Our warehouses move Euro pallets between docks, conveyors and low racks, and we can't find enough drivers for all shifts. We need a driverless compact pallet stacker truck that works in the same aisles as our people.

1. Volume: 300 trucks a year.
2. Load: 1,400 kg, centred 600 mm from the fork face.
3. Pallets: 1,200 × 800 mm to EN 13698-1, taken from the floor at the short end. The two openings run from 72 to 300 mm either side of the pallet's centre line and are 100 mm high.
4. Stacking: full load from the floor to a rack level at 2,600 mm within 20 s.
5. Headroom: 2,600 mm at doors and under the mezzanine, where it also serves conveyors 1,200 mm high.
6. Size: at most 1,000 mm wide and 2,450 mm long, turning within a radius of 1,950 mm.
7. Mass: at most 1,600 kg without load, for the upper floor.
8. Travel: 1.5 m/s with full load on the level, and ramps of 5 %. Where it stacks, the floor may fall 3 % sideways.
9. Energy: 24 V. Our docks have two sprung shoes, 365 and 485 mm above the floor, on the truck's right looking toward the fork tips, for 100 A. It must work four hours between charges at 20 pallets an hour and 60 m each way. One person must be able to change the battery without a hoist.
10. Guidance: nothing laid in or on the floor. Orders come over our wireless network.
11. Safety: ISO 3691-4.
12. Surroundings: dry halls, from 10 °C.
13. Cost: €24,000 factory cost per truck, and no more than €60,000 for all tooling.

# The design

## What 1,400 kg at 600 mm does to a small truck

I plan for a 1,300 kg truck, so 2,700 kg laden.

- **Mast:** the load's centre lies 755 mm behind the mast's middle. 13.7 kN × 0.755 m = 10.4 kN·m.
- **Ramp:** 2 % rolling resistance plus 5 % slope is 26.5 kN × 0.07 = 1.85 kN at the tyre.
- **Full height:** the load's centre rises to about 3.6 m, so track width matters.

## Layout: the pallet carries the legs inside it

| Choice | Option | At the brief's limits | Result |
|---|---|---|---|
| Balance | Counterweight | 1,400 kg × 0.75 m × 1.4 = 1,470 kg·m. In 1,250 mm of body the truck's centre sits some 0.7 m behind the axle: 2,100 kg | Too heavy |
| | Legs outside the pallet | 800 + 2 × 133 = 1,066 mm | Too wide |
| | Legs under the forks | 133 mm legs in 180 mm forks | Chosen |
| Mast | One stage | Upper carriage rollers run 530 mm above the forks: over 3,100 mm of rail | Fails the doors |
| | Two stages rising together | Forks at 1,200 mm lift a 2,135 mm mast by 555, to 2,690 mm | Fails the mezzanine |
| | Two stages, forks first | 1,450 mm of lift before the mast moves | Chosen |
| Drive | Two driven wheels | A second traction motor, gearbox and controller | Costs more |
| | One steered drive wheel | Turns about the load axle | Chosen |

The price of legs in the pallet is that pallets with a closed bottom can't be taken.

Forks are 180 mm wide at 380 mm centres, with their tops at 90 mm. The 85 mm load rollers stand higher than the fork plate's underside at 80, so each fork has a window over them.

## Forks, legs and rollers

Each fork is a channel: a 10 mm top on two 12 mm sides. At the fork face, 6.9 kN × 600 mm over a section modulus of 27,200 mm³ gives 151 MPa in S355.

Each leg is a box of two 20 mm bars and two 15 mm flanges. It carries about 8.3 kN at the rollers, 784 mm behind the mast sill: 6.5 kN·m over 54,900 mm³ is 118 MPa. One roller a leg would take 850 kg, and this size is rated at 700. So two sit in rockers and share it.

## A mast that lifts the forks first

Rails are rolled channel, 120 × 60 × 15. Half the moment, 5.2 kN·m, over 98,400 mm³ is 53 MPa. Carriage rollers stand 425 mm apart, so each takes 10.4 / 0.425 / 2 = 12 kN, against 38 kN static.

One pump feeds all rams, and their areas set the order. The 65 mm centre ram lifts the forks through two chains at double its speed. With a 175 kg carriage it needs 2 × 15.5 kN / 3,318 mm² = 93 bar. The two 32 mm side rams also lift a 195 kg inner mast: 17.4 kN / 1,608 mm² = 108 bar. So they wait. Friction adds about 4 % to both figures. Empty, the gap is 22.6 − 10.3 = 12 bar, and the cold pipe to the centre ram takes up to 9; if a test shows the mast rising early, that pipe must be wider.

A side ram's rod stands 1,690 mm free when extended. It buckles near 36 kN and gets 10.9 kN at the relief valve's 135 bar.

The upper mast bolts lie along the truck and take the load's moment as tension, about 5.5 kN each. Shim packs take up weld errors between mast and chassis.

## What each axis needs and gets

| Axis | Needs | Gets |
|---|---|---|
| Traction, level | 530 N × 0.115 m = 61 N·m | 5.2 N·m × 20 × 0.95 = 99 N·m |
| Traction, ramp | 1,850 N × 0.115 m = 213 N·m | 285 N·m peak; gearbox 400 N·m |
| Steering at rest | 11.8 kN (the wheel's rating) × 0.8 grip × 20 mm = 190 N·m | 54 N·m × 5, less losses: 250 N·m |
| Fork lift | 97 bar with friction | 135 bar |
| Mast lift | 112 bar with friction | 135 bar |

The 20 N·m brake acts through the 20:1 gearbox: 3.5 kN at the tyre, or 1.3 m/s² if it grips. Laden, with 3.2 kN on the castors, it carries about 26.5 − 16.6 − 3.2 = 6.7 kN: that takes a grip of 0.52, and more with the forks leading. Stopping distance and scanner fields have to be worked out from it.

The slewing ring needs a flat seat, and a welded deck is not flat. It stands on a separate 20 mm plate, machined in one set-up and held on three washers. Of the ring's two dowels, one has a round hole and the other a slot 14 mm long, so an error in their spacing can't jam them.

Two sprung castors steady the front. They go solid after 1.5 mm.

## Battery, cables and eyes

A 24 V, 270 Ah lead-acid battery lies across the truck, which costs only 212 mm of length. It rolls out on the side away from the dock once its plug is pulled and a spring bolt lifted. Five vents give 257 cm² under the bay's roof; EN 62485-3 asks for 250.

The controllers sit on a bare aluminium plate that spreads their heat. Traction leads hang in a slack loop for the ±90° of steering. The carriage's cable follows a chain over its pulley, then hangs in a loop in front of the mast. Oil for the centre ram rises through the left side ram's hollow rod, so no hose has to follow the mast.

Four safety scanners look out at 101 mm. The navigation laser stands on a post above the lowered mast.

## Processes for 300 a year and €60,000 of tooling

| Pieces | Material | Process | What it asks |
|---|---|---|---|
| Chassis, legs, ties, forks | S355 | Laser, bend, weld | Flat plates, tapped holes |
| Carriage plate | S355, 35 mm | Plasma, weld | Rounded windows; fork notches dressed to fit |
| Mast rails | S355 channel | Saw, drill | One section for both stages |
| Skirt, post, brackets | S235 | Laser, bend, saw | Constant thickness |
| Steering gear, pinion | 42CrMo4, 16MnCr5 | Turn, hob | Free run-out for the hob |
| Front cover, top cover, hood | ABS | Vacuum-form, rout | Draft, round edges |
| Side panels, signal fins | ABS, PC | Rout | Flat backs |
| Console | ABS | Injection mould | 1° draft, 3 mm wall |

An injection tool for the 690 mm wide top cover could use up the tooling money alone, so the large covers are formed. Only the small console, with its bosses and angled flanks, is moulded. Motors, gearbox, rams, power pack, rollers, scanners and battery are bought.

## Building and servicing it

1. Weld and coat the chassis; fit rollers, scanners, skirt and castors.
2. Slide in the electrical plate, drive plate, motors and power pack from the front; the gearbox with its wheel comes from below.
3. Bolt and shim the outer mast, then ream its dowel holes in place.
4. Lower in the inner mast and the carriage from above; screw on the stops.
5. Add post, console and covers, and roll in the battery.

The top cover is held by magnets and two screws. It comes off first, then the front cover lifts off for the drive; its hatch opens from inside.

## Check against the brief

| Target | Verdict |
|---|---|
| 300 a year | Six a week: the processes suit it, but welding and assembly hours are still to be worked out |
| 1,400 kg at 600 mm | The static stresses and ratings worked above hold. Fatigue isn't shown: 151 and 118 MPa act at welds, whose life at 20 pallets an hour has to be worked out; the rest of the load path and overload to be tested |
| Euro pallet | Met: forks at 100 to 280 mm, 90 mm high |
| 2,600 mm in 20 s | Height met, 2,990 mm. About 19 s by pump flow, as a pallet's deck sits 100 mm above the rack; to be tested |
| Headroom 2,600 mm | Met: 2,310 mm, with forks up to 1,540 mm |
| 1,000 × 2,450 mm | Met: 894 × 2,183 mm |
| Turning 1,950 mm | Met: √(381² + 1,689²) = 1,730 mm |
| 1,600 kg | Met at 1,300 kg planned; it may reach just over 1,400, to be weighed |
| 1.5 m/s | Met: 140 rpm × 0.72 m = 1.69 m/s |
| 5 % ramp | Only with peak torque, so for short ramps. Missed on long ones: they need 213 / (20 × 0.95) = 11.2 N·m from the traction motor continuously, and it gives 5.2. A larger one costs money and weight; its room above the drive wheel, its controller's current and the battery's hours have to be worked out. Crest needs 716 × 0.05 / 2 = 18 mm; there are 22 before the laden legs bend. Heating, grip and crest to be tested |
| 3 % side fall | About 190 / 2,400 = 8 % before anything bends; to be tested |
| 24 V, dock | Met: contact plates at 365 and 485 mm |
| Four hours | About 1 kWh an hour from 5.2 usable; to be tested |
| Battery change | No hoist, but a roller trolley 130 mm high is needed; push force for 235 kg to be tested |
| Guidance, wireless | Laser and radio on board; the laser's view past a raised mast to be tested |
| ISO 3691-4 | Two-channel stops, scanners and brake are provided; to be assessed |
| Dry halls, 10 °C | Powder coat suffices; cold lifting to be tested |
| €24,000, €60,000 | Not costed, so both stay open until parts, labour and tools are priced. One drive wheel, laser-cut plate and formed covers serve it |

Weak spots:

- The mast lift takes 2.6 kW of oil power from a 3 kW pump motor. That leaves little for losses: the pump must reach 2.6 / 3 = 87 %, or it needs a larger motor to keep the 20 s.
- Laden legs bend, and I expect the rollers to rise to about 91 mm, only 10 below the scan plane. That bend and the beams' spread have to be worked out; if they meet, the scanners must stand higher.
- The castors must be reset as the drive tyre wears. If that is forgotten they take load off the only braked wheel, so each day, before its first order, the truck brakes empty from 1.5 m/s, measures its stopping distance with the laser and refuses to work if it is too long; that limit is to be set by test before release.
- A raised mast stands in the laser's view to the rear, so each hall needs a plan of landmarks ahead of the truck and beside it.

A larger traction motor is not in the model that follows. It holds up the release only if your ramps are long. How long are they?

design.py (build123d, millimetres) builds the pieces and their assembly, and ends with product, the parts list, where each made piece names the folder of its shop programs. Its other words: bodies: what moves as one, the first standing still; joins: how the copies of a body hold; joints: a tree, each at 0 in the pose drawn; stops: copies that meet at the end of a range; couples: gears, screws, belts and cables; rolls: how it runs on the floor; cables: drawn only; order: each copy with the way it comes from, and how far; show: about six seconds of the product at work; along: threaded on before the wire is fixed; carries: the load of its use; yearly: how many are made in a year; spec: the ratings, loads, sizes and flows of such a product; drives: what moves each axis; tools: tool points with their payload; unit: two parts of one bought reducer or screw. Part 1 of 6:

FILE: design.py
"""Driverless compact pallet stacker: forks over wheeled legs, two-stage mast with free lift.

The white end is the front (-y) and the forks point to +y.
"""
import functools
import math

from build123d import *


SIDES = (-1, 1)

# ---- Chassis
WALL = 8
INSIDE = 350  # centre line to the side wall
OUTSIDE = INSIDE + WALL
WALL_REAR, WALL_FRONT = -114, -930
LEDGE_Z, WALL_TOP, WALL_FRONT_TOP, WALL_KNEE = 1050, 1230, 1208, -575
NOSE_FACE = -918
FLOOR_Z, FLOOR_T = 23, 12
FLOOR_TOP = FLOOR_Z + FLOOR_T
NOTCH_L, NOTCH_Z = 32, 70  # both lower corners of a side wall let a scanner's lead in
WALL_NOTCH = [(WALL_REAR - NOTCH_L, FLOOR_TOP), (WALL_REAR - NOTCH_L, NOTCH_Z, 8), (WALL_REAR, NOTCH_Z)]
NOSE_NOTCH = [(NOSE_FACE, NOTCH_Z), (NOSE_FACE + NOTCH_L, NOTCH_Z, 8), (NOSE_FACE + NOTCH_L, FLOOR_TOP)]
WALL_OUTLINE = [*WALL_NOTCH, (WALL_REAR, LEDGE_Z, 8), (-220, LEDGE_Z, 12), (-264, 1112, 40), (-332, WALL_TOP, 10),
                (WALL_KNEE, WALL_TOP), (WALL_FRONT, WALL_FRONT_TOP, 25), (WALL_FRONT, 165), (NOSE_FACE, 150), *NOSE_NOTCH]
BAY_REAR, BAY_FRONT, BAY_LOW, BAY_HIGH = -348, -560, 125, 930  # battery bay
BAY_Y = (BAY_REAR + BAY_FRONT) / 2
BULKHEAD_FACE = BAY_FRONT - WALL
LOUVRE_Y, LOUVRE_Z, LOUVRE_W, LOUVRE_L, LOUVRE_PITCH, LOUVRES = -619, 792, 9, 60, 18, 5
WALL_EYES, EDGE_EYE = [(-213, 498), (-290, 498)], (-126, 433)  # spare fixing holes
NOSE_BACK = NOSE_FACE + WALL
DECK_Z, DECK_T, DECK_HOLE = 280, 20, 232
DECK_TOP = DECK_Z + DECK_T
# The slewing bearing and the steering shelf stand on a machined plate. It is bolted down on three washers only, so the welded deck can't warp it.
DRIVE_PLATE = [(155, 155, 24), (-110, 155, 60), (-245, 95, 30), (-298, 20, 20)]  # half of it, about the steering axis
DRIVE_PLATE_T, DRIVE_FEET, DRIVE_WASHER = 20, [(122, -128), (122, 128), (-178, 0)], (35, 17, 5)
DRIVE_HOLDS = [(140, -100), (140, 100), (-205, 0)]  # hold it on the mill, beside its feet
SEAT_D, SPOT_D, SEAT_DEEP = 300, 28, 1  # faced flat to 0.05 in one set-up, for the bearing and the shelf's pillars
DRIVE_PLATE_Z = DECK_TOP + DRIVE_WASHER[2]
SEAT_Z = DRIVE_PLATE_Z + DRIVE_PLATE_T - SEAT_DEEP
ROOF_Z, ROOF_T = 1170, 10
ROOF_TOP = ROOF_Z + ROOF_T
ROOF_WINDOW, BROW_H = (320, 250), 70
WHEEL_WELL = (692, 304, 90)  # width, length and corner of the floor's opening
BUMPER = [(368, -600, 200), (458, -996, 72), (205, -1033, 500)]
FLOOR_EAR = [(300, BAY_REAR + WALL, 15), (300, WALL_REAR, 10), (345, WALL_REAR), (345, -78, 8), (447, -78, 15), (447, -164, 25), (368, -245, 20)]
SILL_T, SILL_REAR = 20, -102
HOSE_WAY, HOSE_WAY_SIZE = (322, 1055), (110, 36)  # through both bulkheads
DECK_WAY, LOW_WAY, WAY_D = (300, -592), (320, 55), 20  # scanner leads
VENT, VENT_Z, VENT_PITCH, VENTS = (100, 52), 1138, 112, 5  # under the battery bay's roof; EN 62485-3 asks for 250 cm2
ACCESS_D, BOLT_ACCESS_D = 16, 22  # a screw and its driver go through

# ---- Legs and load rollers
FORK_X = 190
LEG_T, LEG_Z, LEG_H, LEG_GAP, LEG_END = 20, 22, 55, 93, 815  # clears the crest of a 6 % ramp
LEG_TOP = LEG_Z + LEG_H
LEG_NOSE, LEG_WEB_Y, LEG_WEB = (40, 20), 795, (20, 36, 50)
LEG_LOW, LEG_DROP = 14, (540, 590)  # the bars are deeper beside the rollers
FLANGE_T, FLANGE_END, FLANGE_SUNK = 15, 560, 2  # two flanges close each leg to a box
SILL_TOP = LEG_TOP + SILL_T
BOGIE_Y, TANDEM = 682, 96
ROLLER_D, ROLLER_W, ROLLER_CORE = 85, 70, 62
AXLE_Z = ROLLER_D / 2
ROCKER_T, ROCKER_H, ROCKER_PLAY = 10, 44, 0.5
AXLE_D, AXLE_L, AXLE_WAY, PIVOT_D = 20, 113, 26, 25
PIVOT_L, BUSH_D = LEG_T + ROCKER_PLAY + ROCKER_T, 28  # each rocker swings on a wrapped bush
PIVOT_LOCK, AXLE_LOCK = (8, 50, 1.5, 1.8), (5, 40, 1, 1)  # diameter, length, wall and taper of the spring pins, ISO 8752
ROCKER_X = (LEG_GAP - ROCKER_T) / 2 - ROCKER_PLAY  # from the middle of its leg
SLIP = 0.04  # a running fit's clearance, off the shaft
ROCK = math.degrees(2 * math.asin((AXLE_WAY - AXLE_D + SLIP) / 2 / TANDEM))

# ---- Forks and carriage
FORK_W, FORK_TOP, FORK_T, FORK_SIDE_T, FORK_LOW = 180, 90, 10, 12, LEG_Z
FORK_FACE, FORK_L = -50, 1200
FORK_TIP = FORK_FACE + FORK_L
FORK_TAPER, TIP_W, TIP_LOW, TIP_RISE = 845, 90, 55, 900
FORK_WINDOW, FORK_EYES = (98, 196), (1095, 1040)
TIP_BAR_Y, TIP_BAR_T = 1128, 10
TIP_SLOPE = (FORK_W - TIP_W) / 2 / (FORK_TIP - FORK_TAPER)
TIP_EYE_Z = (TIP_LOW + FORK_TOP - FORK_T) / 2
CARRIAGE_W, CARRIAGE_TOP, CARRIAGE_T = 650, 715, 35
CARRIAGE_BACK = FORK_FACE - CARRIAGE_T
FORK_WELD = 8  # each fork goes through the carriage plate, and has a fillet of this leg on both of its faces
FORK_HEEL = CARRIAGE_BACK - FORK_WELD
TUBE_D, TUBE_WALL, TUBE_ENDS = 8, 1.5, (-70, 825)
TUBE_X, TUBE_Z = FORK_W / 2 - FORK_SIDE_T - TUBE_D / 2, FORK_TOP - FORK_T - TUBE_D / 2
HEEL_NOTCH = (10, 13)  # where that lead comes up
CARRIAGE_WINDOW, CARRIAGE_SLOT = (230, 320, 490), 70  # width, height and centre height; width of the side windows
PALLET_EYE_Z = 124  # faces the deck of an EN 13698-1 pallet: 100 to 144 on the floor, 90 to 134 on the forks
SPLITTER_Z, SPLITTER_PITCH = 240, 70
CORD_CLAMP_AT = (76, 285)  # holds the carriage's cable
CHEEK_T, CHEEK_TOP = 20, 690
CARRIAGE_ROLLERS = (195, 620)
LUG_Z, LUG_T, LUG_INNER, LUG_END = 240, 25, 54, -166  # chain lugs

# ---- Mast
RAIL_D, RAIL_W, RAIL_T, RAIL_GAP = 120, 60, 15, 6  # rolled mast channel
MAST_Y, OUTER_X = -205, 305
RAIL_REAR, RAIL_FRONT = MAST_Y + RAIL_D / 2, MAST_Y - RAIL_D / 2
INNER_X = OUTER_X - RAIL_W - RAIL_GAP
CHEEK_X = INNER_X - RAIL_W - RAIL_GAP
FOOT_T, FOOT_HALF, FOOT_REAR, FOOT_FRONT = 15, 340, SILL_REAR, -330  # stays 4 clear of the sill's welds
FOOT_TOP = SILL_TOP + FOOT_T
FOOT_BOLTS = [(s * 325, y) for s in SIDES for y in (-140, -245)]  # from below
FOOT_DOWEL, DOWEL_D = (FORK_X, -285), 16  # reamed once, through foot and sill together, with the mast bolted upright; a leg's flange keeps each from dropping out
OUTER_TOP, INNER_TOP = 2100, 2105
FINGER_GAP = 30  # from the moving ties to the bulkhead; ISO 13854 asks for 25
TIE_T, TIE_HALF, TIE_FRONT = 25, 212, BAY_REAR + WALL + FINGER_GAP
TIE_WAIST = (140, -200)  # the middle tie is broad between the carriage's cheeks
LOW_TIE_Z, MID_TIE_Z = FOOT_TOP + 3, 1060
INNER_LOW = LOW_TIE_Z + TIE_T
MAST_ROLLERS = (190, 610)
CROSS_T, CROSS_H, HAUNCH_X, HAUNCH_H = 15, 50, (168, 185), 100
CAP_T, STOP_T = 20, 10
CAP_TOP = INNER_TOP + CAP_T
STOP_SCREWS = [(262, -175), (262, -235)]
BUFFER_AT, BUFFER_D, BUFFER_H = (208, MAST_Y), 20, 10
BOW_T, BOW_H, BOW_FRONT, BOW_R = 10, 55, -425, 40  # curved top tie
BOW_Z = OUTER_TOP - BOW_H / 2
BOW_SIDE = [(OUTER_X, -160), (OUTER_X, -365, BOW_R), (235, BOW_FRONT + BOW_T, BOW_R)]
CLIP_X, CLIP_ALONG, CLIP_RISE = 177, 0.65, 10  # small screws in its front and in its slanted runs
HORN_T, HORN_BOLTS = 6, (MAST_Y + 18, MAST_Y - 18)
HORN = [(-240, 22, 6), (-130, 22, 20), (-95, 48, 4), (-104, 0, 60)]
GUARD_T, GUARD_H, GUARD_Z = 8, 70, 1600  # brackets round the rams
GUARD_PATH = [(OUTER_X, -150), (OUTER_X, -365, 20), (262, -415, 20), (200, -415)]
GUARD_BOLT_ALONG = 0.65  # a bright bolt in the slanted run
HOSE_CLAMP_X, HOSE_CLAMP_PITCH, HOSE_CLAMP, BORE_X = 226, 44, (46, 60, 24), 14
JUNCTION_AT, JUNCTION, JUNCTION_SCREWS = (182, 1627), (125, 95, 34), [(209, GUARD_Z + s * 12) for s in SIDES]  # on the right guard
JUNCTION_OUTLETS, JUNCTION_INLET, OUTLET_L, INLET_L = (135, 162, 189), 196, 35, 12
TIE_CLAMP_AT, TOP_CLAMP_X = (149, -287), 140  # hold the carriage's cable on the middle tie and on the top tie
ARM_X, ARM_T, ARM_H, ARM_CLAMP_AT = 186, 8, 66, (-336, 2038)  # holds its loop clear of the ties
BOSS_AT, BOSS_D = (-185, 533), 50
BOSS_HOLE, BOSS_WASHER, BOSS_SHIM = 22, (35, 17, 5), (36, 17, 5)  # holes and shim packs take up 3 each way between the weldments
BOSS_L = INSIDE - OUTER_X - BOSS_SHIM[2]
MOUNT_X, MOUNT_Z, MOUNT_W, MOUNT_H, MOUNT_T = 330, 1055, 40, 50, 20  # the upper mast bolts lie along the truck, and take the load's moment in tension
MOUNT_HOLE, MOUNT_WASHER, MOUNT_SHIM = 18, (30, 13, 4), (26, 13, 10)  # the pack sets the mast upright, and keeps each lug off the other's weld
MOUNT_FACE = RAIL_FRONT + MOUNT_T  # of the lug on the wall
MOUNT_BACK = MOUNT_FACE + MOUNT_SHIM[2] + MOUNT_T  # of the lug on the rail
CUT_PLAY = 0.6  # of a round part in a laser-cut hole
TRACK_D, TRACK_W, TRACK_RACE = 89.4, 24, 52  # mast roller
STUB_SPIGOT, STUB_COLLAR, STUB_SEAT, STUB_NECK, STUB_BORE = 40, 48, 35, 21, 16
STUB_PLAY, SEAT_FIT = 0.2, 0.01  # the spigot's play in its hole, and a ground bearing seat's grip a side
PAD_D, PAD_T, PAD_PIN, PAD_GRIP, PAD_LEAD, PAD_PLAY = 44, 4, 12, 0.1, 2.5, 0.25
PAD_SHIM = RAIL_W + RAIL_GAP - RAIL_T - STUB_NECK - TRACK_W - PAD_T - PAD_PLAY  # peeled from 4 until the pad has its play where the rails are closest
GUIDE_Z, GUIDE_D, GUIDE_W, GUIDE_RACE, GUIDE_T = 2060, 47, 24, 30, 20  # a KRE 47 roller backs each inner rail at the top of the outer mast
GUIDE_COLLAR, GUIDE_STUD, GUIDE_FACE = (24, 18), (20, 40), 0.8
GUIDE_SPACER, GUIDE_SLACK = (40, 24.5, 6), 1  # its whole width runs on the flange, and its eccentric is set so much slacker than the mast rollers, which take the high lifts
GUIDE_X, GUIDE_Y = OUTER_X - RAIL_W, RAIL_REAR + (RAIL_D - 2 * RAIL_T - TRACK_D + GUIDE_D) / 2 + GUIDE_SLACK
HEIGHT_SWITCH, HEIGHT_SWITCH_PITCH = (40, 40, 45), 52
FORK_SWITCH_Z, MAST_SWITCH_AT = 310, (213, -120)  # one sees the carriage plate up to 290 of lift, the other the flag of the lowered inner mast
FLAG_W, FLAG_T, FLAG_GAP = 50, 8, 10  # on the right inner rail, over that switch's face
FREE_LIFT, MAST_LIFT = 1450, 1450

# ---- Rams, pulleys and chains
RAM_X, RAM_Y, RAM_D, ROD_D, RAM_TOP, GLAND_H = 262, -305, 50, 32, 1865, 85
PIPE_WAY, PIPE_D = (-190, -289), 15  # steel pipe 15 x 1.5 to the centre ram
LEAK_Z, LEAK_D, LEAK_FLAT, LEAK_REACH, PIPE_REACH, ELBOW_DROP = 1805, 14, 23.5, 70, 22, 30  # elbows on the glands, and on the left rod
SLEEVE_L = 70  # under the ram's clamp
RAM_SPIGOT, RAM_FLATS = 40, 20  # the flats keep the barrel from turning
RAM_PORT_Z, PORT_FLAT = 165, 13.5  # M14 x 1.5 ports
CLAMP_Z, CLAMP_T, CLAMP_WALL, CLAMP_BOLTS = 1754, 20, 14, (-215, -245)
LIFT_Y, LIFT_D, LIFT_ROD, LIFT_TOP, LIFT_SPIGOT = -198, 80, 65, 1190, 30
PULLEY_Z, CHAIN_X, CHAIN_R, CHAIN_D = 1280, 72, 55, 14
PULLEY_D, PULLEY_HALF, CHAIN_W, CORD_X, CORD_D = 120, 22, 24, 21, 8
PULLEY_BEARING, PULLEY_RACE, PULLEY_LIP = (35, 62, 36), 46, 56  # SL04 5007 PP; only its outer ring, which turns, is pressed
HEAD_D, HEAD_FLAT, HEAD_HALF, HEAD_COLLAR = 70, 28, 47, 43
CLIP_GROOVE, CLIP_SLOT = 33, 1.6  # DIN 471
BORE_GROOVE, BORE_SLOT = 65, 2.15  # DIN 472
HEAD_END = CHAIN_X + PULLEY_BEARING[2] / 2 + 6
SHIELD_T, SHIELD_HALF, SHIELD_W, SHIELD_Z, SHIELD_DROP = 4, 104, 70, PULLEY_Z + 64, 60
SPACER_D = 26
ANCHOR_L, ANCHOR_HEAD, ANCHOR_RISE = 85, 45, 35  # each anchor draws in 20, so a chain can be taken up by 3 %

# ---- Drive and steering
DRIVE_Y, WHEEL_D, WHEEL_W, WHEEL_RIM, WHEEL_PCD = -750, 230, 70, 184, 80
WHEEL_Z = WHEEL_D / 2
WHEEL_WEB, HUB_FLANGE, HUB_PILOT, OUTPUT_D = (5, 20), (110, 16), 50, 40
CASE_X, CASE_R, DRUM_Z, COUNTER_X = (40, 118), 82, (238, 276), 70  # gearbox
TAPER_OD, TAPER_X, TAPER_W = 68, (47, 96), 15
HELICAL_Z, HELICAL_RATIO, BEVEL_RATIO, CROWN_R = (250, 268), 4, 5, (55, 71)
SLEW_BORE, SLEW_OD, SLEW_H, SLEW_PITCH, SLEW_INNER_PCD, SLEW_OUTER_PCD = 160, 295, 35, 228, 184, 270
SLEW_TOP, SLEW_SINK = SEAT_Z + SLEW_H, 11
SLEW_DOWEL_D, GEAR_SPIGOT, PILOT_PLAY = 12, 6, 0.03  # dowels and pilots set the gears' centres and the motor's axis
# The ring's rear dowel is fast in the drive plate. The front one stands on the floor of a slot that points at it, square to the gears' line of centres.
SLEW_SLOT_L, SLEW_SLOT_W, SLEW_SLOT_DEEP, SLEW_SLOT_LEAD = 14, 12.05, 12, 0.5  # its width is 12 E9
MODULE, GEAR_TEETH, PINION_TEETH, BACKLASH = 3, 90, 18, 0.15
GEAR_HUB, GEAR_RISE, GEAR_W, GEAR_BORE, GEAR_SINK = 210, 3, 25, 110, 11
GEAR_TOP = SLEW_TOP + GEAR_RISE + GEAR_W
PINION_X = -MODULE * (GEAR_TEETH + PINION_TEETH) / 2
PINION_Z, PINION_W, PINION_BORE = SLEW_TOP + 2, 28, 19
KEY_W, KEY_L, KEY_SUNK, KEY_PROUD = 6, 25, 3.5, 2.8  # DIN 6885
MOTOR_D, MOTOR_L, MOTOR_FLANGE, MOTOR_SHAFT, ROTOR_D = 160, 237, (200, 12), 20, 90
MOTOR_TOP = GEAR_TOP + MOTOR_L
TERMINAL_Z, TERMINAL_R, PHASE_PITCH = MOTOR_TOP - 40, 112, 24
BRAKE_D, BRAKE_L, BRAKE_PCD, BRAKE_FLANGE, BRAKE_DISC, BRAKE_PLATE, BRAKE_HUB, BRAKE_GAP = 128, 58, 112, 9, 9, 7, 34, 0.3
BRAKE_TOP = MOTOR_TOP + BRAKE_L
RELEASE_Z, RELEASE_T, RELEASE_H, RELEASE_REACH = 33, 4, 14, 110  # the brake's hand lever
ENCODER_D, ENCODER_H, ENCODER_PITCH = 58, 30, 72
SHELF_Z, SHELF_T, PILLAR_D, SHELF_DOWEL_L = SEAT_Z + 70, 10, 24, 100
SHELF_TOP = SHELF_Z + SHELF_T
SHELF = [(-104, -88, 10), (-104, 88, 10), (-235, 88, 20), (-295, 18, 20), (-295, -18, 20), (-235, -88, 20)]
PILLARS, SHELF_DOWELS = [(-220, 70), (-220, -70), (-275, 0)], [(-250, s * 42) for s in SIDES]
STEER_D, STEER_L, STEER_FLANGE, STEER_PITCH, STEER_PILOT = 80, 260, 90, 72, 50
ANGLE_EYE = (-MODULE * GEAR_TEETH / 2 * math.cos(math.radians(30)), -MODULE * GEAR_TEETH / 4)
CASTOR_X, CASTOR_D, CASTOR_W, CASTOR_TRAIL, CASTOR_RACE_Z, CASTOR_BOLTS = 248, 125, 50, 30, 160, (84, 64)
# The castors are stiff, and go solid before the laden truck leans on a leg: it stands a side slope of 6 % at full height.
CASTOR_RATE, CASTOR_PRELOAD, CASTOR_STROKE = 800, 1200, 1.5  # N/mm, N and the way to the stop
CASTOR_SET = 1600  # N on a level floor, set by its thread and set again as the drive tyre wears

# ---- Power pack, battery and electrics
PACK_AT, TANK, PACK_BOLTS, MANIFOLD, PUMP_MOTOR = (245, -760), (170, 240, 215), (150, 262), (130, 130, 70), (110, 200)
PACK_FOOT, PUMP_FLANGE, PUMP_PITCH = 6, 10, 104
GAUGE_Z, GAUGE_L, GAUGE_STUD = 18, 50, 10  # the pressure sensor, on the rams' side of the seat valve
MANIFOLD_Z = DECK_TOP + PACK_FOOT + TANK[2]
BATTERY_L, BATTERY_W, BATTERY_Z, BATTERY_TOP, BATTERY_EAR, EAR_T = 704, 206, 130, 830, (110, 46, 28), 6
BATTERY_X = INSIDE - BATTERY_L / 2  # the right wall is its stop
POLE_X, POLE_D, POLE_H = (-275, -235), 22, 20
TRAY_ROLLERS, TRAY_ROLLER_D, TRAY_ROLLER_L, SPINDLE_D, SPINDLE_L = (-285, -95, 95, 285), 40, 176, 16, 206
TRAY_Z = BATTERY_Z - TRAY_ROLLER_D / 2
CRADLE_T, CRADLE_HALF, CRADLE_Z = 15, 335, (80, 120)  # the spindles drop into two slotted rails, with 3 of play at each end
LOCK_AT, LOCK_Z, LOCK_H, LOCK_T, LOCK_W, LOCK_D = (-284, -372), 872, 60, 5, 32, 14  # spring bolt on the rear bulkhead
LOCK_SCREWS = [(-330, LOCK_Z + s * 15) for s in SIDES]
LATCH_W, LATCH_H, LATCH_RAMP, LATCH_PLAY = 28, 16, 60, 3  # the bolt rides on this steel rail of the tray, and drops behind its end only with the battery home
LOCK_DEEP, LOCK_STROKE, LOCK_HANDLE = 14, 18, (-335, 918)
LOCK_LOW, LOCK_END, LOCK_COLLAR = BATTERY_TOP + LATCH_H + 4, 6, (22, 10)  # the barrel's underside and end walls, and the collar that the switch sees
LOCK_EYE_Z, LOCK_EYE_GAP, LOCK_EYE_SEAT = LOCK_LOW + LOCK_END + LOCK_COLLAR[1] / 2, 2, 24
PLUG_AT, PLUG, PLUG_PITCH, PLUG_GRIP = (-95, 880), (95, 70, 33), 35, (-325, -530)  # where plug and socket meet, the size of each, and the handle
PANEL_T, PANEL_W, PANEL_LOW, PANEL_HIGH = 8, 600, 670, 1160
PANEL_FACE = BULKHEAD_FACE - PANEL_T
PANEL_SCREWS = [(s * 285, z) for s in SIDES for z in (730, 1145)]
LOOM_WAYS, LOOM_WAY_D = [(-255, 1088), (30, 1100)], 54
UNIT_FLANGE, UNIT_EAR = 5, 12
UNITS = {  # width, height, depth and places on the electrical plate
    "Motor controller": ((150, 130, 55), [(-195, 815), (185, 815)]),
    "Steering controller": ((100, 130, 45), [(-10, 815)]),
    "Main fuse": ((36, 70, 30), [(-255, 965)]),
    "Charging fuse": ((36, 70, 30), [(48, 965)]),
    "Steering fuse": ((36, 70, 30), [(-90, 815)]),
    "Control fuse": ((28, 50, 25), [(-219, 965)]),
    "Contactor": ((60, 70, 65), [(-170, 965), (75, 815)]),
    "Converter": ((120, 70, 40), [(-50, 965)]),
    "Safety controller": ((160, 70, 70), [(153, 965)]),
    "Safety relay": ((45, 70, 70), [(260, 965)]),
    "Computer": ((200, 80, 55), [(-110, 1092)]),
}
LEAD_SHELF, LEAD_SHELF_T, LEAD_FOOT = (-195, -700, 735), 6, 58  # x, reach and top of the bracket for the traction leads
LEAD_CLAMP, LEAD_CLAMP_PITCH, LEAD_RISE = (84, 28, 49), 72, 38
BOARD_AT, BOARD, BOARD_PITCH, BOARD_RISE = (165, 1094), (140, 100, 2.4), (128, 88), 10
BOARD_PLUGS = ["supply", "safety", "computer", "fans", "signals", "coils", "control"]  # along its lower edge
BOARD_PLUG_PITCH, BOARD_PLUG_ROW = 16, BOARD[1] / 2 - 10
FAN, FAN_T, FAN_PITCH = 92, 25, 82.5
CONTACTS, CONTACT, CONTACT_PITCH, CONTACT_BASE = [(-612, 365), (-612, 485)], (100, 56, 14), 80, 6  # charging plates, outside on the right wall
REEL_AT, REEL, REEL_PITCH = (-105, -121), (60, 36, 70), 76

# ---- Skirt and scanners
SKIRT_T, SKIRT_LOW, SKIRT_TOP, SKIRT_DIP = 4, 108, 228, 148
SKIRT_PATH = [(OUTSIDE, -560), (OUTSIDE, -612, 10), (451, -991, 66), (205, -1027, 10)]
SKIRT_SLOPE, SKIRT_FOOT = (345, 215), -665  # where the top falls, and where the slot begins
SKIRT_SCREWS = [(-580, 101), (-580, 167)]
SKIRT_SHELF_Z, SKIRT_STAY = 123, (230, 30, 46)  # the shelf under the front cover; place, width and height of its screwed tabs
POD_T, POD_LOW, POD_TOP = 4, SKIRT_LOW, 262  # its slot is as high as the skirt's, for one scan plane all round
POD_PATH = [(OUTSIDE, -290), (OUTSIDE, -238, 8), (443, -160, 10), (443, -84, 6), (OUTSIDE - 6, -84)]
POD_SCREWS = [(-272, (POD_LOW + POD_TOP) / 2 + s * 55) for s in SIDES]
SCANNER_D, SCANNER_BASE, SCANNER_WINDOW, SCANNER_HEAD, SCANNER_EAR = 78, 47, 14, 20, (24, 40)
SCANNER_RISE, SCANNER_PIVOT = 12, 28  # it scans at 101, over load rollers that rise to 91 as the laden legs bend; nuts at its ears level it about a spacer under its nose
SCANNER_Z = FLOOR_TOP + SCANNER_RISE
SCANNERS = [(392, -944, -45), (400, -128, 0)]  # place and heading on the right; the front ones look out over the corners
SCANNER_LEAD_Z = SCANNER_Z + 14

# ---- Covers
SKIN = 4
COVER_HALF, COVER_LOW, COVER_HIGH = 344, 130, 1140
COVER_FACE = NOSE_FACE - SKIN
COVER_STEP, COVER_BOW, COVER_R = [(278, COVER_FACE, 25), (234, -957, 45)], -1022, 800
COVER_PEGS, COVER_SCREWS = ([(s * 325, z) for s in SIDES] for z in (150, 1122))
PEG_D, PEG_L, PEG_SLOT = 8, 5, 10  # DIN 923 M6
HATCH_HALF, HATCH_LOW, HATCH_HIGH, HATCH_ARCH, HATCH_GAP = 196, 342, 436, 14, 3
HATCH_FLANGE_T, HATCH_FLANGE_HALF, HATCH_FLANGE_Z = 8, 212, (302, 488)  # laps the opening from behind
HATCH_BOSS_D, HATCH_BOSS_X, HATCH_BOSS_Z, HATCH_INSERT_D, HATCH_WASHER = 16, 150, (320, 470), 6, (25, 5.3, 1.5)
HATCH_SLIP = 2  # the bosses lean toward each other, so the flange's holes are so much longer toward the middle
MAGNET_D, MAGNET_L = 25, 35
COVER_CENTRE = COVER_BOW + COVER_R / math.cos(math.atan2(COVER_STEP[1][1] - COVER_BOW, COVER_STEP[1][0]))
PANEL_WHITE_T, PANEL_EDGE = 10, 3
SIDE_PANEL = [(-343, 1221, 6), (-378, 1075, 25), (-625, 1009, 30), (-780, 360, 60), (-926, 240, 6), (-926, 1118, 22)]
SIDE_SCREWS = [(-405, 1120), (-690, 1085), (-875, 1060), (-850, 400)]
INSERT_D, INSERT_L, INSERT_HOLE = 5, 6, 7
LID_REAR, LID_LOW, LID_TOP, LID_DRAFT = -342, 1098, 1236, 3
LID_BAND, LID_BOW, LID_EDGE = (282, -952, 55), (-1052, 720), 24
DOME_R, DOME_STEP, DOME_RISE = 212, 7, 26
SPINE, SPINE_TOP, SPINE_EDGE = (112, -610, 60), 1262, 16
LAMP_WAY = (305, -480)
LID_ROOM = LID_TOP - SKIN - ROOF_TOP
LID_BOSS_D, LID_BOSSES = 26, [(s * 200, y) for y in (-525, -890) for s in SIDES]
LID_BLOCK, LID_SCREWS = 30, [(s * 140, 1205) for s in SIDES]  # reached through the mast
FIN_PLATE_T, FIN_T, FIN_FACE_T, FIN_BEVEL = 4, 20, 2, 8
FIN = [(-358, WALL_TOP), (-364, 1318, 30), (-466, 1478, 14), (-512, 1478, 20), (WALL_KNEE, WALL_TOP)]
FIN_FACE = [(-372, WALL_TOP + 2, 2), (-378, 1276, 20), (-486, 1466, 6), (-502, 1466, 10), (WALL_KNEE + 13, WALL_TOP + 2, 2)]
FIN_SCREWS, FIN_BOLTS = [(-410, 1290), (-530, 1290), (-488, 1430)], [(-390, 1193), (-455, 1193)]
FIN_LAMP_AT, FIN_LAMP, LENS_PILOT = (-470, 1255), (110, 16, 8), (3.3, 13)

# ---- Post, display and laser
POST_W, POST_D, POST_T, POST_TOP = 60, 100, 6, 2130
POST_BACK = BOW_FRONT - 6  # the top tie stands off the post, and moves freely as the mast bends
POST_Y = POST_BACK - POST_D / 2
POST_FACE = POST_BACK - POST_D
POST_FOOT, POST_FOOT_T = (150, -352, -548), 10
POST_LOW = ROOF_TOP + POST_FOOT_T
POST_BOLTS = [(s * 56, y) for s in SIDES for y in (-375, -528)]
POST_WAY, FOOT_WAY = (40, 70), (48, 80)  # in the roof, and in the post's foot
SLOT_PLAY = 6  # slots in the post's foot and in the cleats let the post be set upright between them
GROMMET_HOLE, GROMMET_T, GROMMET_LIP, GROMMET_ROOM = 25, 2, 3, 34
GUSSET_T, GUSSET_TOP, GUSSET_TOE = 6, 1490, -356
CLEAT_T, CLEAT_H, CLEAT_L, CLEAT_FOOT, CLEAT_X, CLEAT_PITCH = 6, 76, 84, 50, 70, 28
CLEAT_FACE = POST_W / 2 + BUFFER_H - 0.5  # each cleat presses a rubber buffer on the post's flank, which steadies it sideways only
BOX_W, BOX_D, BOX_T, BOX_LOW = POST_W, POST_D, 4, 1925
BOX_Y = POST_FACE - BOX_D / 2
BOX_SCREWS = [(-574, 2078), (-612, 2078), (-574, 1987)]
BOX_VENT_Z, STUD_HOLE = 1962, 12.5  # sounder and aerial go straight into their holes, and a nut holds each
BOX_FLOOR_T, BOX_WAY_Z, RADIO = 5, 2000, (28, -622, -564, 1975, 2090)
TRAY_T, TRAY = 5, [(40, POST_BACK, 6), (40, -535), (78, -535, 15), (78, -850, 25)]
TRAY_TOP = POST_TOP + TRAY_T
LASER_Y, LASER_TOP, LASER_D, LASER_BODY, LASER_PITCH, HOOD_PITCH = -706, 2310, 70, (96, 110, 70), (60, 30), 90
HOOD_LOW, HOOD_TOP, HOOD_EDGE, HOOD_SKIN = TRAY_TOP + 1, 2250, 28, 3
HOOD_SIDE = [(-520, 2090), (-530, 2210), (-590, 2238), (-648, HOOD_TOP), (-766, HOOD_TOP), (-860, 2186), (-868, 2090)]
HOOD_END = [(94, 2090), (86, 2196), (50, HOOD_TOP)]
AERIAL_AT, AERIAL = (-606, 2108), (34, 165)
SOUNDER_AT, SOUNDER_D, SOUNDER_L, SOUNDER_TURN = (-13, -584, 1866), 100, 56, 28
DISPLAY_Z, DISPLAY_W, DISPLAY_H, DISPLAY_FACE, BEZEL_T = 1410, 270, 186, -622, 10
CONSOLE_HALF, CONSOLE_H, CONSOLE_T, CONSOLE_BACK_T = 181, 180, 3, 4
CONSOLE_FACE, CONSOLE_BACK = DISPLAY_FACE + BEZEL_T, POST_FACE - CONSOLE_BACK_T
CONSOLE_DRAFT, CONSOLE_EDGE, CONSOLE_BOSS = 1, 5, 9
CONSOLE_FLANK = CONSOLE_HALF - DISPLAY_W / 2
DISPLAY_BODY, DISPLAY_PITCH, CONSOLE_PITCH, CONSOLE_BOLTS = (200, 130, 32), (226, 146), (336, 156), 110
STOP_Z, STOP_HOLE, STOP_D, STOP_HEAD, STOP_COLLAR, STOP_RISE, STOP_DEEP = 1468, 22.3, 22, 30, 11, 32, 47
SWITCH_Z, RESET_Z, SWITCH_RISE = 1352, DISPLAY_Z, 8  # key switch and reset button under the right stop button
PENDANT_Z, PENDANT_HOLE, PENDANT_D, PENDANT_DEEP = 1360, 16.2, 16, 15  # M12 socket for a hand pendant, under the left one

CLEARANCE = {3: 3.4, 4: 4.5, 5: 5.5, 6: 6.6, 8: 9, 10: 11, 12: 13.5, 16: 17.5}
PITCH = {3: 0.5, 4: 0.7, 5: 0.8, 6: 1, 8: 1.25, 10: 1.5, 12: 1.75, 16: 2}
FLATS, NUT_H = {5: 8, 10: 16, 12: 18, 16: 24, 20: 30}, {5: 4.7, 16: 14.8}
SUNK_D = 11.2  # head of ISO 10642 M5
LOW = (Align.CENTER, Align.CENTER, Align.MIN)
CUT = Mode.SUBTRACT


# ---------------------------------------------------------------- sketching aids
def outline(points):
    """A face through the points (u, v), with a corner radius as an optional third value."""
    ends, edges = [], []
    for before, here, after in zip(points[-1:] + points[:-1], points, points[1:] + points[:1]):
        corner, radius = Vector(*here[:2]), here[2] if len(here) > 2 else 0
        back, on = (Vector(*before[:2]) - corner).normalized(), (Vector(*after[:2]) - corner).normalized()
        half = math.radians(back.get_angle(on)) / 2
        reach = radius / math.tan(half)
        ends.append((corner + back * reach, corner + (back + on).normalized() * radius * (1 / math.sin(half) - 1) if radius else None, corner + on * reach))
    for (start, middle, end), following in zip(ends, ends[1:] + ends[:1]):
        if middle is not None:
            edges.append(Edge.make_three_point_arc(start, middle, end))
        edges.append(Edge.make_line(end, following[0]))
    face = Face(Wire(edges))
    return face if face.normal_at().Z > 0 else -face


def shifted(points, by, closed=True):
    """The same line moved to its left; corner radii follow."""
    moved = []
    for k, here in enumerate(points):
        corner = Vector(*here[:2])
        into = (corner - Vector(*points[k - 1][:2])).normalized()
        out = (Vector(*points[(k + 1) % len(points)][:2]) - corner).normalized()
        if not closed and k in (0, len(points) - 1):
            into = out = out if k == 0 else into
        mitre = (into + out) / (1 + into.dot(out))
        radius = here[2] - math.copysign(1, into.cross(out).Z) * by if len(here) > 2 and here[2] else 0
        moved.append((corner.X - mitre.Y * by, corner.Y + mitre.X * by, max(radius, 0)))
    return moved


def strip(points, thickness):
    """The section of a bent sheet that lies to the left of a line (to its right for a negative thickness)."""
    return outline(list(points) + shifted(points, thickness, closed=False)[::-1])


def mirrored(half, middle=()):
    """A half outline on +u, completed across u = 0."""
    return [*half, *middle, *[(-p[0], *p[1:]) for p in half[::-1]]]


def box(u0, u1, v0, v1, radius=0):
    return outline([(u0, v0, radius), (u1, v0, radius), (u1, v1, radius), (u0, v1, radius)])


def pierce(places, diameter):
    with Locations(*places):
        Circle(diameter / 2, mode=CUT)


def grid(across, along, centre=(0, 0)):
    return [(centre[0] + a * across / 2, centre[1] + b * along / 2) for a in SIDES for b in SIDES]


def circle(diameter, count, start=0, centre=(0, 0)):
    turns = [math.radians(start + k * 360 / count) for k in range(count)]
    return [(centre[0] + diameter / 2 * math.cos(t), centre[1] + diameter / 2 * math.sin(t)) for t in turns]


def pair(place):
    return [(s * place[0], *place[1:]) for s in SIDES]


def facing(point, way, x_way=None):
    """A place whose z axis points that way."""
    return Location(Plane(point, z_dir=way, x_dir=x_way or ((0, 1, 0) if abs(way[0]) > 0.9 else (1, 0, 0))))


def on_slant(start, end, along, thickness, z):
    """A place on the outer face of a bent strip's straight run, z out of it."""
    a, b = Vector(*start[:2]), Vector(*end[:2])
    out = Vector(0, 0, 1).cross(b - a).normalized()
    return facing(a + (b - a) * along + out * thickness + Vector(0, 0, z), tuple(out), (0, 0, 1))


def rod(diameter, start, end, at=(0, 0), mode=Mode.ADD, plane=Plane.XY):
    """A round bar or bore along the plane's normal."""
    with Locations(Location(plane) * Pos(*at, min(start, end))):
        Cylinder(diameter / 2, abs(end - start), align=LOW, mode=mode)


def turned(profile):
    """The half section (radius, height) of a round piece, ready to be revolved about z."""
    return Plane.XZ * outline(profile)


def teeth(count):
    """An involute spur gear of 20 degrees, a tooth on +x."""
    pitch = MODULE * count / 2
    base, root, tip = pitch * math.cos(math.radians(20)), pitch - 1.25 * MODULE, pitch + MODULE
    involute = lambda r: math.tan(math.acos(min(base / r, 1))) - math.acos(min(base / r, 1))
    half = lambda r: (math.pi * MODULE / 2 - BACKLASH) / 2 / pitch + involute(pitch) - involute(r)
    polar = lambda r, a: Vector(r * math.cos(a), r * math.sin(a))
    foot = max(base, root + 0.3 * MODULE)
    toe = half(foot) + 0.32 * MODULE / root
    edges = []
    for k in range(count):
        a, step = 2 * math.pi * k / count, 2 * math.pi / count
        for s in SIDES:
            flank = [polar(r, a + s * half(r)) for r in (foot, (foot + tip) / 2, tip)]
            blend = [polar(root, a + s * toe), polar(root + (foot - root) / 4, a + s * (half(foot) + 0.115 * MODULE / root)), flank[0]]
            edges += [Edge.make_three_point_arc(*flank), Edge.make_three_point_arc(*blend)]
        edges.append(Edge.make_three_point_arc(polar(tip, a - half(tip)), polar(tip, a), polar(tip, a + half(tip))))
        edges.append(Edge.make_three_point_arc(polar(root, a + toe), polar(root, a + step / 2), polar(root, a + step - toe)))
    face = Face(Wire(edges))
    return face if face.normal_at().Z > 0 else -face


# ---------------------------------------------------------------- chassis
FAN_SCREWS = grid(FAN_PITCH, FAN_PITCH, (LOUVRE_Y, LOUVRE_Z))
PLUG_SCREWS = [(PLUG_AT[0] + PLUG[0] / 2, PLUG_AT[1] + s * PLUG_PITCH / 2) for s in SIDES]
CONTACT_SCREWS = [(y, z + s * CONTACT_PITCH / 2) for y, z in CONTACTS for s in SIDES]
CASTOR_SCREWS = [p for s in SIDES for p in grid(*CASTOR_BOLTS, (s * CASTOR_X, DRIVE_Y))]
PACK_SCREWS = grid(*PACK_BOLTS, PACK_AT)
SCANNER_PLACES = [Pos(s * x, y, SCANNER_Z) * Rot(0, 0, 90 - s * (90 - heading)) for s in SIDES for x, y, heading in SCANNERS]
SCANNER_STUDS = [tuple((place * Pos(-SCANNER_EAR[0], s * SCANNER_EAR[1])).position)[:2] for place in SCANNER_PLACES for s in SIDES]
SCANNER_SCREWS = [tuple((place * Pos(SCANNER_PIVOT, 0)).position)[:2] for place in SCANNER_PLACES]
MAST_SWITCH_SCREWS = [(MAST_SWITCH_AT[0] + s * HEIGHT_SWITCH_PITCH / 2, MAST_SWITCH_AT[1]) for s in SIDES]
REEL_SCREWS = [(REEL_AT[0] + s * REEL_PITCH / 2, REEL_AT[1]) for s in SIDES]
STAY_SCREWS = pair((SKIRT_STAY[0], SKIRT_SHELF_Z - SKIRT_STAY[2] + 14))
CORD_SCREWS = [(CORD_CLAMP_AT[0] + s * HOSE_CLAMP_PITCH / 2, CORD_CLAMP_AT[1]) for s in SIDES]


def side_wall(bay_low):
    with BuildPart() as wall:
        with BuildSketch(Plane.YZ):
            add(outline(WALL_OUTLINE))
            add(box(BAY_FRONT, BAY_REAR, bay_low, BAY_HIGH, 8), mode=CUT)
            with Locations((LOUVRE_Y, LOUVRE_Z)), GridLocations(LOUVRE_PITCH, 0, LOUVRES, 1):
                SlotOverall(LOUVRE_L, LOUVRE_W, rotation=90, mode=CUT)
            pierce([BOSS_AT], BOSS_HOLE)
            pierce(WALL_EYES, CLEARANCE[10])
            pierce([EDGE_EYE], CLEARANCE[6])
            pierce(SIDE_SCREWS, CLEARANCE[4])
            pierce(SKIRT_SCREWS, 8)
            pierce(POD_SCREWS, 6)
            pierce(FIN_BOLTS, 5)
            pierce(FAN_SCREWS, 4)
        extrude(amount=WALL)
    return wall.part


def make_side_wall_left():
    return side_wall(BAY_LOW)


def make_side_wall_right():
    """Open only above the battery, which it stops."""
    with BuildPart() as wall:
        add(side_wall(BATTERY_TOP))
        with BuildSketch(Plane.YZ):
            with Locations(*CONTACTS):
                Circle(WAY_D / 2)
            with Locations(*CONTACT_SCREWS):
                Circle(5 / 2)
        extrude(amount=WALL, mode=CUT)
    return wall.part


def bulkhead(top):
    with BuildSketch() as plate:
        add(box(-INSIDE, INSIDE, FLOOR_TOP, top))
        with Locations(*pair(HOSE_WAY)):
            SlotOverall(*HOSE_WAY_SIZE, rotation=90, mode=CUT)
        pierce(pair(LOW_WAY), WAY_D)
    return plate.sketch


def make_rear_bulkhead():
    with BuildPart() as plate:
        with BuildSketch(Plane.XZ):
            add(bulkhead(WALL_TOP - 6))
            pierce(LID_SCREWS, CLEARANCE[4])
            pierce(LOCK_SCREWS, CLEARANCE[8])
            pierce(PLUG_SCREWS, ACCESS_D)
            with Locations((0, VENT_Z)), GridLocations(VENT_PITCH, 0, VENTS, 1):
                RectangleRounded(*VENT, 8, mode=CUT)
        extrude(amount=WALL)
    return plate.part


def make_front_bulkhead():
    with BuildPart() as plate:
        with BuildSketch(Plane.XZ):
            add(bulkhead(ROOF_Z))
            pierce(LOOM_WAYS, LOOM_WAY_D)
            pierce(PANEL_SCREWS + PLUG_SCREWS, 6)
        extrude(amount=WALL)
    return plate.part


def make_floor_plate():
    with BuildPart() as floor:
        with BuildSketch():
            add(outline(mirrored(FLOOR_EAR + BUMPER)))
            with Locations((0, DRIVE_Y)):
                RectangleRounded(*WHEEL_WELL, mode=CUT)
            pierce(FOOT_BOLTS, BOLT_ACCESS_D)
        extrude(amount=FLOOR_T)
        for places, hole in ((SCANNER_STUDS, 5), (SCANNER_SCREWS, CLEARANCE[5])):
            with Locations(*[facing((x, y, 0), (0, 0, -1)) for x, y in places]):
                CounterSinkHole(hole / 2, SUNK_D / 2, counter_sink_angle=90)
    return floor.part


def make_drive_deck():
    with BuildPart() as deck:
        with BuildSketch():
            add(box(-INSIDE, INSIDE, NOSE_BACK, BULKHEAD_FACE))
            pierce([(0, DRIVE_Y)], DECK_HOLE)
            pierce(pair(DECK_WAY), WAY_D)
            pierce([(x, DRIVE_Y + y) for x, y in DRIVE_FEET], 16)
            pierce(CASTOR_SCREWS, 10)
            pierce(PACK_SCREWS, 8)
        extrude(amount=DECK_T)
    return deck.part


def make_nose_plate():
    with BuildPart() as plate:
        with BuildSketch(Plane.XZ):
            add(box(-INSIDE, INSIDE, FLOOR_TOP, DECK_TOP))
            pierce(STAY_SCREWS, 8)
            pierce(COVER_PEGS, 6)
        extrude(amount=WALL)
    return plate.part


def make_brow_plate():
    with BuildPart() as plate:
        with BuildSketch(Plane.XZ):
            add(box(-INSIDE, INSIDE, ROOF_TOP - BROW_H - 5, ROOF_TOP))
            pierce(COVER_SCREWS, 5)
            pierce([(x, z) for x, z in PANEL_SCREWS if z > ROOF_TOP - BROW_H], ACCESS_D)
        extrude(amount=WALL)
    return plate.part


def make_roof_plate():
    with BuildPart() as roof:
        with BuildSketch():
            add(box(-INSIDE, INSIDE, NOSE_BACK, BAY_REAR))
            with Locations((0, DRIVE_Y)):
                RectangleRounded(*ROOF_WINDOW, 40, mode=CUT)
            with Locations((0, POST_Y)):
                SlotOverall(*POST_WAY[::-1], rotation=90, mode=CUT)
            pierce(pair(LAMP_WAY), WAY_D)
            pierce(POST_BOLTS, 10)
        extrude(amount=ROOF_T)
    return roof.part


def make_mast_sill():
    with BuildPart() as sill:
        with BuildSketch():
            add(box(-INSIDE, INSIDE, BAY_REAR + WALL, SILL_REAR))
            pierce(FOOT_BOLTS, CLEARANCE[12])
            pierce(pair(FOOT_DOWEL), DOWEL_D)
        extrude(amount=SILL_T)
    return sill.part


def mount(edge, hole):
    with BuildPart() as lug:
        with BuildSketch(Plane.XZ):
            add(box(edge, edge + MOUNT_W, -MOUNT_H / 2, MOUNT_H / 2))
            pierce([(MOUNT_X, 0)], hole)
        extrude(amount=MOUNT_T)
    return lug.part


def make_wall_mount():
    return mount(INSIDE - MOUNT_W, 12)


def make_mast_mount():
    return mount(OUTER_X, MOUNT_HOLE)


def make_roller_rail():
    slot = SPINDLE_D + CUT_PLAY
    with BuildPart() as rail:
        with BuildSketch(Plane.XZ):
            add(box(-CRADLE_HALF, CRADLE_HALF, *CRADLE_Z))
            with Locations(*[(x, TRAY_Z - SPINDLE_D / 2 + slot) for x in TRAY_ROLLERS]):
                SlotOverall(2 * slot, slot, rotation=90, mode=CUT)
        extrude(amount=CRADLE_T)
    return rail.part

# ---------------------------------------------------------------- legs
def make_leg_bar():
    with BuildPart() as bar:
        with BuildSketch(Plane.YZ):
            add(outline([(BAY_REAR + WALL, LEG_Z), (LEG_DROP[0], LEG_Z, 60), (LEG_DROP[1], LEG_LOW, 60), (LEG_END - LEG_NOSE[0], LEG_LOW, 30),
                         (LEG_END, LEG_LOW + LEG_NOSE[1], 10), (LEG_END, LEG_TOP, 15), (BAY_REAR + WALL, LEG_TOP)]))
            pierce([(BOGIE_Y, AXLE_Z)], PIVOT_D)
            pierce([(BOGIE_Y + s * TANDEM / 2, AXLE_Z) for s in SIDES], AXLE_WAY)  # the axles' ends stop the rocker here
        extrude(amount=LEG_T / 2, both=True)
        rod(PIVOT_LOCK[0], LEG_LOW, LEG_TOP, (0, BOGIE_Y), CUT)
    return bar.part


def make_leg_web():
    with BuildPart() as web:
        with BuildSketch(Plane.XZ):
            Rectangle(LEG_GAP, LEG_WEB[1])
        extrude(amount=LEG_WEB[0] / 2, both=True)
    return web.part


def make_leg_flange():
    with BuildPart() as flange:
        extrude(box(-LEG_GAP / 2, LEG_GAP / 2, BAY_REAR + WALL, FLANGE_END), FLANGE_T)
    return flange.part


def make_rocker():
    with BuildPart() as rocker:
        with BuildSketch(Plane.YZ):
            SlotCenterToCenter(TANDEM, ROCKER_H)
            pierce([(0, 0)], BUSH_D)
            pierce(pair((TANDEM / 2, 0)), AXLE_D)
        extrude(amount=ROCKER_T / 2, both=True)
        for s in SIDES:
            rod(AXLE_LOCK[0], -ROCKER_H, ROCKER_H, (0, s * TANDEM / 2), CUT)
    return rocker.part


def pin(diameter, length):
    with BuildPart() as shaft:
        Cylinder(diameter / 2, length, align=LOW)
        chamfer(shaft.edges().filter_by(GeomType.CIRCLE), 1)
    return shaft.part


def make_roller_axle():
    """Pinned to both rockers."""
    with BuildPart() as axle:
        add(pin(AXLE_D - SLIP, AXLE_L))
        for s in SIDES:
            rod(AXLE_LOCK[0], -AXLE_D, AXLE_D, (0, AXLE_L / 2 + s * ROCKER_X), CUT, Plane.XZ)
    return axle.part


def make_rocker_pin():
    """Pinned in the leg bar; it goes right through the rocker's bush."""
    with BuildPart() as pivot:
        add(pin(PIVOT_D - SLIP, PIVOT_L))
        rod(PIVOT_LOCK[0], -PIVOT_D, PIVOT_D, (0, LEG_T / 2), CUT, Plane.XZ)
    return pivot.part


# ---------------------------------------------------------------- forks and carriage
def make_fork_top():
    with BuildPart() as top:
        with BuildSketch():
            add(outline(mirrored([(FORK_W / 2, FORK_HEEL), (FORK_W / 2, FORK_TAPER, 32), (TIP_W / 2, FORK_TIP, 16)])))
            with Locations(*pair((FORK_W / 2 - FORK_SIDE_T - HEEL_NOTCH[0] / 2, FORK_HEEL))):
                RectangleRounded(HEEL_NOTCH[0], 2 * HEEL_NOTCH[1], 3, mode=CUT)
            with Locations((0, BOGIE_Y)):
                RectangleRounded(*FORK_WINDOW, 14, mode=CUT)
            pierce([(0, y) for y in FORK_EYES], 9)
        extrude(amount=FORK_T)
    return top.part


def fork_side(hand):
    end = FORK_TIP - 12
    line = [(hand * FORK_W / 2, FORK_HEEL), (hand * FORK_W / 2, FORK_TAPER, 32 + FORK_SIDE_T), (hand * (FORK_W / 2 - TIP_SLOPE * (end - FORK_TAPER)), end)]
    along = Vector(-hand * TIP_SLOPE, 1, 0).normalized()
    run = (end - FORK_TAPER) / along.Y
    with BuildPart() as side:
        extrude(Plane.XY.offset(FORK_LOW) * strip(line, hand * FORK_SIDE_T), FORK_TOP - FORK_T - FORK_LOW)
        with BuildSketch(Plane((hand * FORK_W / 2, FORK_TAPER, 0), x_dir=along, z_dir=along.cross(Vector(0, 0, 1)))):
            add(outline([(TIP_RISE - FORK_TAPER, FORK_LOW), (run + 10, FORK_LOW), (run + 10, TIP_LOW), (run - 20, TIP_LOW)]))
        extrude(amount=2 * FORK_SIDE_T, both=True, mode=CUT)
    return side.part


def make_fork_side_left():
    return fork_side(-1)


def make_fork_side_right():
    return fork_side(1)


def make_lead_tube():
    with BuildPart() as guard:
        Cylinder(TUBE_D / 2, TUBE_ENDS[1] - TUBE_ENDS[0], align=LOW)
        Hole(TUBE_D / 2 - TUBE_WALL)
    return guard.part


def make_tip_bar():
    half = lambda y: FORK_W / 2 - TIP_SLOPE * (y - FORK_TAPER) - FORK_SIDE_T * math.hypot(1, TIP_SLOPE)
    height = FORK_TOP - FORK_T - TIP_LOW
    with BuildPart() as bar:
        with BuildSketch():
            add(outline(mirrored([(half(TIP_BAR_Y - TIP_BAR_T), -TIP_BAR_T), (half(TIP_BAR_Y), 0)])))
        extrude(amount=height / 2, both=True)
        rod(12, 0, TIP_BAR_T, mode=CUT, plane=Plane.XZ)
    return bar.part


def make_carriage_plate():
    """Each fork is dressed into its notch before it is welded."""
    gap = FORK_W / 2
    with BuildPart() as plate:
        with BuildSketch(Plane.XZ):
            add(outline(mirrored([(FORK_X - gap, FORK_LOW), (FORK_X - gap, FORK_TOP), (FORK_X + gap, FORK_TOP), (FORK_X + gap, FORK_LOW),
                                  (CARRIAGE_W / 2, FORK_LOW, 15), (CARRIAGE_W / 2, CARRIAGE_TOP, 20)])))
            with Locations((0, CARRIAGE_WINDOW[2])):
                RectangleRounded(*CARRIAGE_WINDOW[:2], 30, mode=CUT)
            for s in SIDES:
                with Locations((s * (CHEEK_X + CARRIAGE_W / 2) / 2, CARRIAGE_WINDOW[2])):
                    SlotOverall(CARRIAGE_WINDOW[1], CARRIAGE_SLOT, rotation=90, mode=CUT)
            pierce([(0, PALLET_EYE_Z)], 12)
            pierce(pair((SPLITTER_PITCH / 2, SPLITTER_Z)), 5)
            pierce(CORD_SCREWS, 6)
        extrude(amount=CARRIAGE_T)
    return plate.part


def make_carriage_cheek():
    with BuildPart() as cheek:
        with BuildSketch(Plane.YZ):
            add(outline([(CARRIAGE_BACK, FOOT_TOP + 6), (RAIL_REAR + 35, FOOT_TOP + 6, 10), (RAIL_REAR + 12, INNER_LOW, 10), (MAST_Y - 45, INNER_LOW, 20),
                         (MAST_Y - 45, CHEEK_TOP, 35), (CARRIAGE_BACK, CHEEK_TOP)]))
            pierce([(MAST_Y, z) for z in CARRIAGE_ROLLERS], STUB_SPIGOT)
            with Locations((MAST_Y + 30, sum(CARRIAGE_ROLLERS) / 2 + 20)):
                SlotOverall(240, 70, rotation=90, mode=CUT)
        extrude(amount=CHEEK_T / 2, both=True)
    return cheek.part


def make_chain_lug():
    with BuildPart() as lug:
        with BuildSketch():
            add(outline([(LUG_INNER, CARRIAGE_BACK), (LUG_INNER, LUG_END, 12), (CHEEK_X - CHEEK_T, LUG_END), (CHEEK_X - CHEEK_T, CARRIAGE_BACK)]))
            pierce([(CHAIN_X, LIFT_Y + CHAIN_R)], CLEARANCE[16])
            pierce([(-REEL_AT[0], REEL_AT[1])], 5)  # for the height encoder's wire
        extrude(amount=LUG_T / 2, both=True)
    return lug.part


# ---------------------------------------------------------------- mast
def channel():
    """The mast channel's section: its back lies on y = 0 and it opens toward +y."""
    with BuildSketch() as section:
        add(box(-RAIL_D / 2, RAIL_D / 2, 0, RAIL_W))
        add(box(RAIL_T - RAIL_D / 2, RAIL_D / 2 - RAIL_T, RAIL_T, RAIL_W), mode=CUT)
    return section.sketch


def make_outer_rail():
    with BuildPart() as rail:
        extrude(channel(), OUTER_TOP - FOOT_TOP)
        for y in HORN_BOLTS:
            rod(8, -RAIL_T, 0, (y - MAST_Y, BOW_Z - FOOT_TOP), CUT, Plane.XZ)
        for y in CLAMP_BOLTS:
            for s in SIDES:  # drilled for either side of the mast
                rod(8, -RAIL_T, 0, (s * (y - MAST_Y), CLAMP_Z + CLAMP_T / 2 - FOOT_TOP), CUT, Plane.XZ)
        for s in SIDES:
            rod(5, RAIL_D / 2 - 12, RAIL_D / 2, (RAIL_T / 2, FORK_SWITCH_Z + s * HEIGHT_SWITCH_PITCH / 2 - FOOT_TOP), CUT, Plane.YZ)
    return rail.part


def make_guide_block():
    with BuildPart() as block:
        with BuildSketch(Plane.YZ):
            add(outline([(RAIL_REAR, -35), (GUIDE_Y + 22, -22, 12), (GUIDE_Y + 22, 22, 12), (RAIL_REAR, 35)]))
            pierce([(GUIDE_Y, 0)], GUIDE_COLLAR[0])
        extrude(amount=GUIDE_T / 2, both=True)
    return block.part


def make_guide_spacer():
    return make_ring(*GUIDE_SPACER[:2], 0, GUIDE_SPACER[2])


def make_home_flag():
    x, y = MAST_SWITCH_AT
    with BuildPart() as flag:
        extrude(outline([(x - FLAG_W / 2, RAIL_REAR), (x + FLAG_W / 2, RAIL_REAR), *[(x - s * FLAG_W / 2, y + HEIGHT_SWITCH[0] / 2, 4) for s in SIDES]]), FLAG_T)
    return flag.part


def make_inner_rail():
    with BuildPart() as rail:
        extrude(channel(), INNER_TOP - INNER_LOW)
        for z in MAST_ROLLERS:
            rod(STUB_SPIGOT, -RAIL_T, 0, (0, z - INNER_LOW), CUT, Plane.XZ)
    return rail.part


def ram_spigot(play=0):
    with BuildSketch() as spigot:
        Circle((RAM_SPIGOT + play) / 2)
        Rectangle(2 * RAM_SPIGOT, RAM_FLATS + play, mode=Mode.INTERSECT)
    return spigot.sketch


def make_mast_foot():
    with BuildPart() as foot:
        with BuildSketch():
            add(box(-FOOT_HALF, FOOT_HALF, FOOT_FRONT, FOOT_REAR, 10))
            pierce(FOOT_BOLTS, 12)
            pierce(pair(FOOT_DOWEL), DOWEL_D)
            with Locations(*pair((RAM_X, RAM_Y))):
                add(ram_spigot(CUT_PLAY), mode=CUT)
            pierce(REEL_SCREWS + MAST_SWITCH_SCREWS, 5)
        extrude(amount=FOOT_T)
    return foot.part


CLIP_PLACES = [*[facing((s * CLIP_X, BOW_FRONT, CLIP_RISE), (0, -1, 0)) for s in SIDES], on_slant(*BOW_SIDE[1:], CLIP_ALONG, BOW_T, CLIP_RISE),
               on_slant(*mirrored(BOW_SIDE)[3:5], 1 - CLIP_ALONG, BOW_T, CLIP_RISE)]
GUARD_BOLT = on_slant(*GUARD_PATH[1:3], GUARD_BOLT_ALONG, GUARD_T, 0)


def make_top_tie():
    with BuildPart() as tie:
        extrude(strip(mirrored(BOW_SIDE), BOW_T), BOW_H / 2, both=True)
        for y in HORN_BOLTS:
            rod(CLEARANCE[8], -OUTER_X - BOW_T, OUTER_X + BOW_T, (y, 0), CUT, Plane.YZ)
        for place in grid(2 * CLEAT_X, CLEAT_PITCH):
            rod(8, -BOW_FRONT, -BOW_FRONT - BOW_T, place, CUT, Plane.XZ)
        for place in CLIP_PLACES:
            rod(5, -BOW_T, 0, mode=CUT, plane=Plane(place))
        for s in SIDES:
            rod(6, -BOW_FRONT, -BOW_FRONT - BOW_T, (TOP_CLAMP_X + s * HOSE_CLAMP_PITCH / 2, 0), CUT, Plane.XZ)
    return tie.part


def make_mast_horn():
    with BuildPart() as horn:
        with BuildSketch(Plane.YZ):
            add(outline(HORN + [(y, -z, r) for y, z, r in HORN[-2::-1]]))
            pierce([(y, 0) for y in HORN_BOLTS], CLEARANCE[8])
        extrude(amount=HORN_T / 2, both=True)
    return horn.part


def make_ram_guard():
    with BuildPart() as guard:
        extrude(strip(GUARD_PATH, GUARD_T), GUARD_H / 2, both=True)
        for s in SIDES:
            rod(6, -GUARD_PATH[-1][1], GUARD_T - GUARD_PATH[-1][1], (HOSE_CLAMP_X, s * HOSE_CLAMP_PITCH / 2), CUT, Plane.XZ)
        for x, z in JUNCTION_SCREWS:
            rod(5, -GUARD_PATH[-1][1], GUARD_T - GUARD_PATH[-1][1], (x, z - GUARD_Z), CUT, Plane.XZ)
        rod(10, -GUARD_T, 0, mode=CUT, plane=Plane(GUARD_BOLT))
    return guard.part
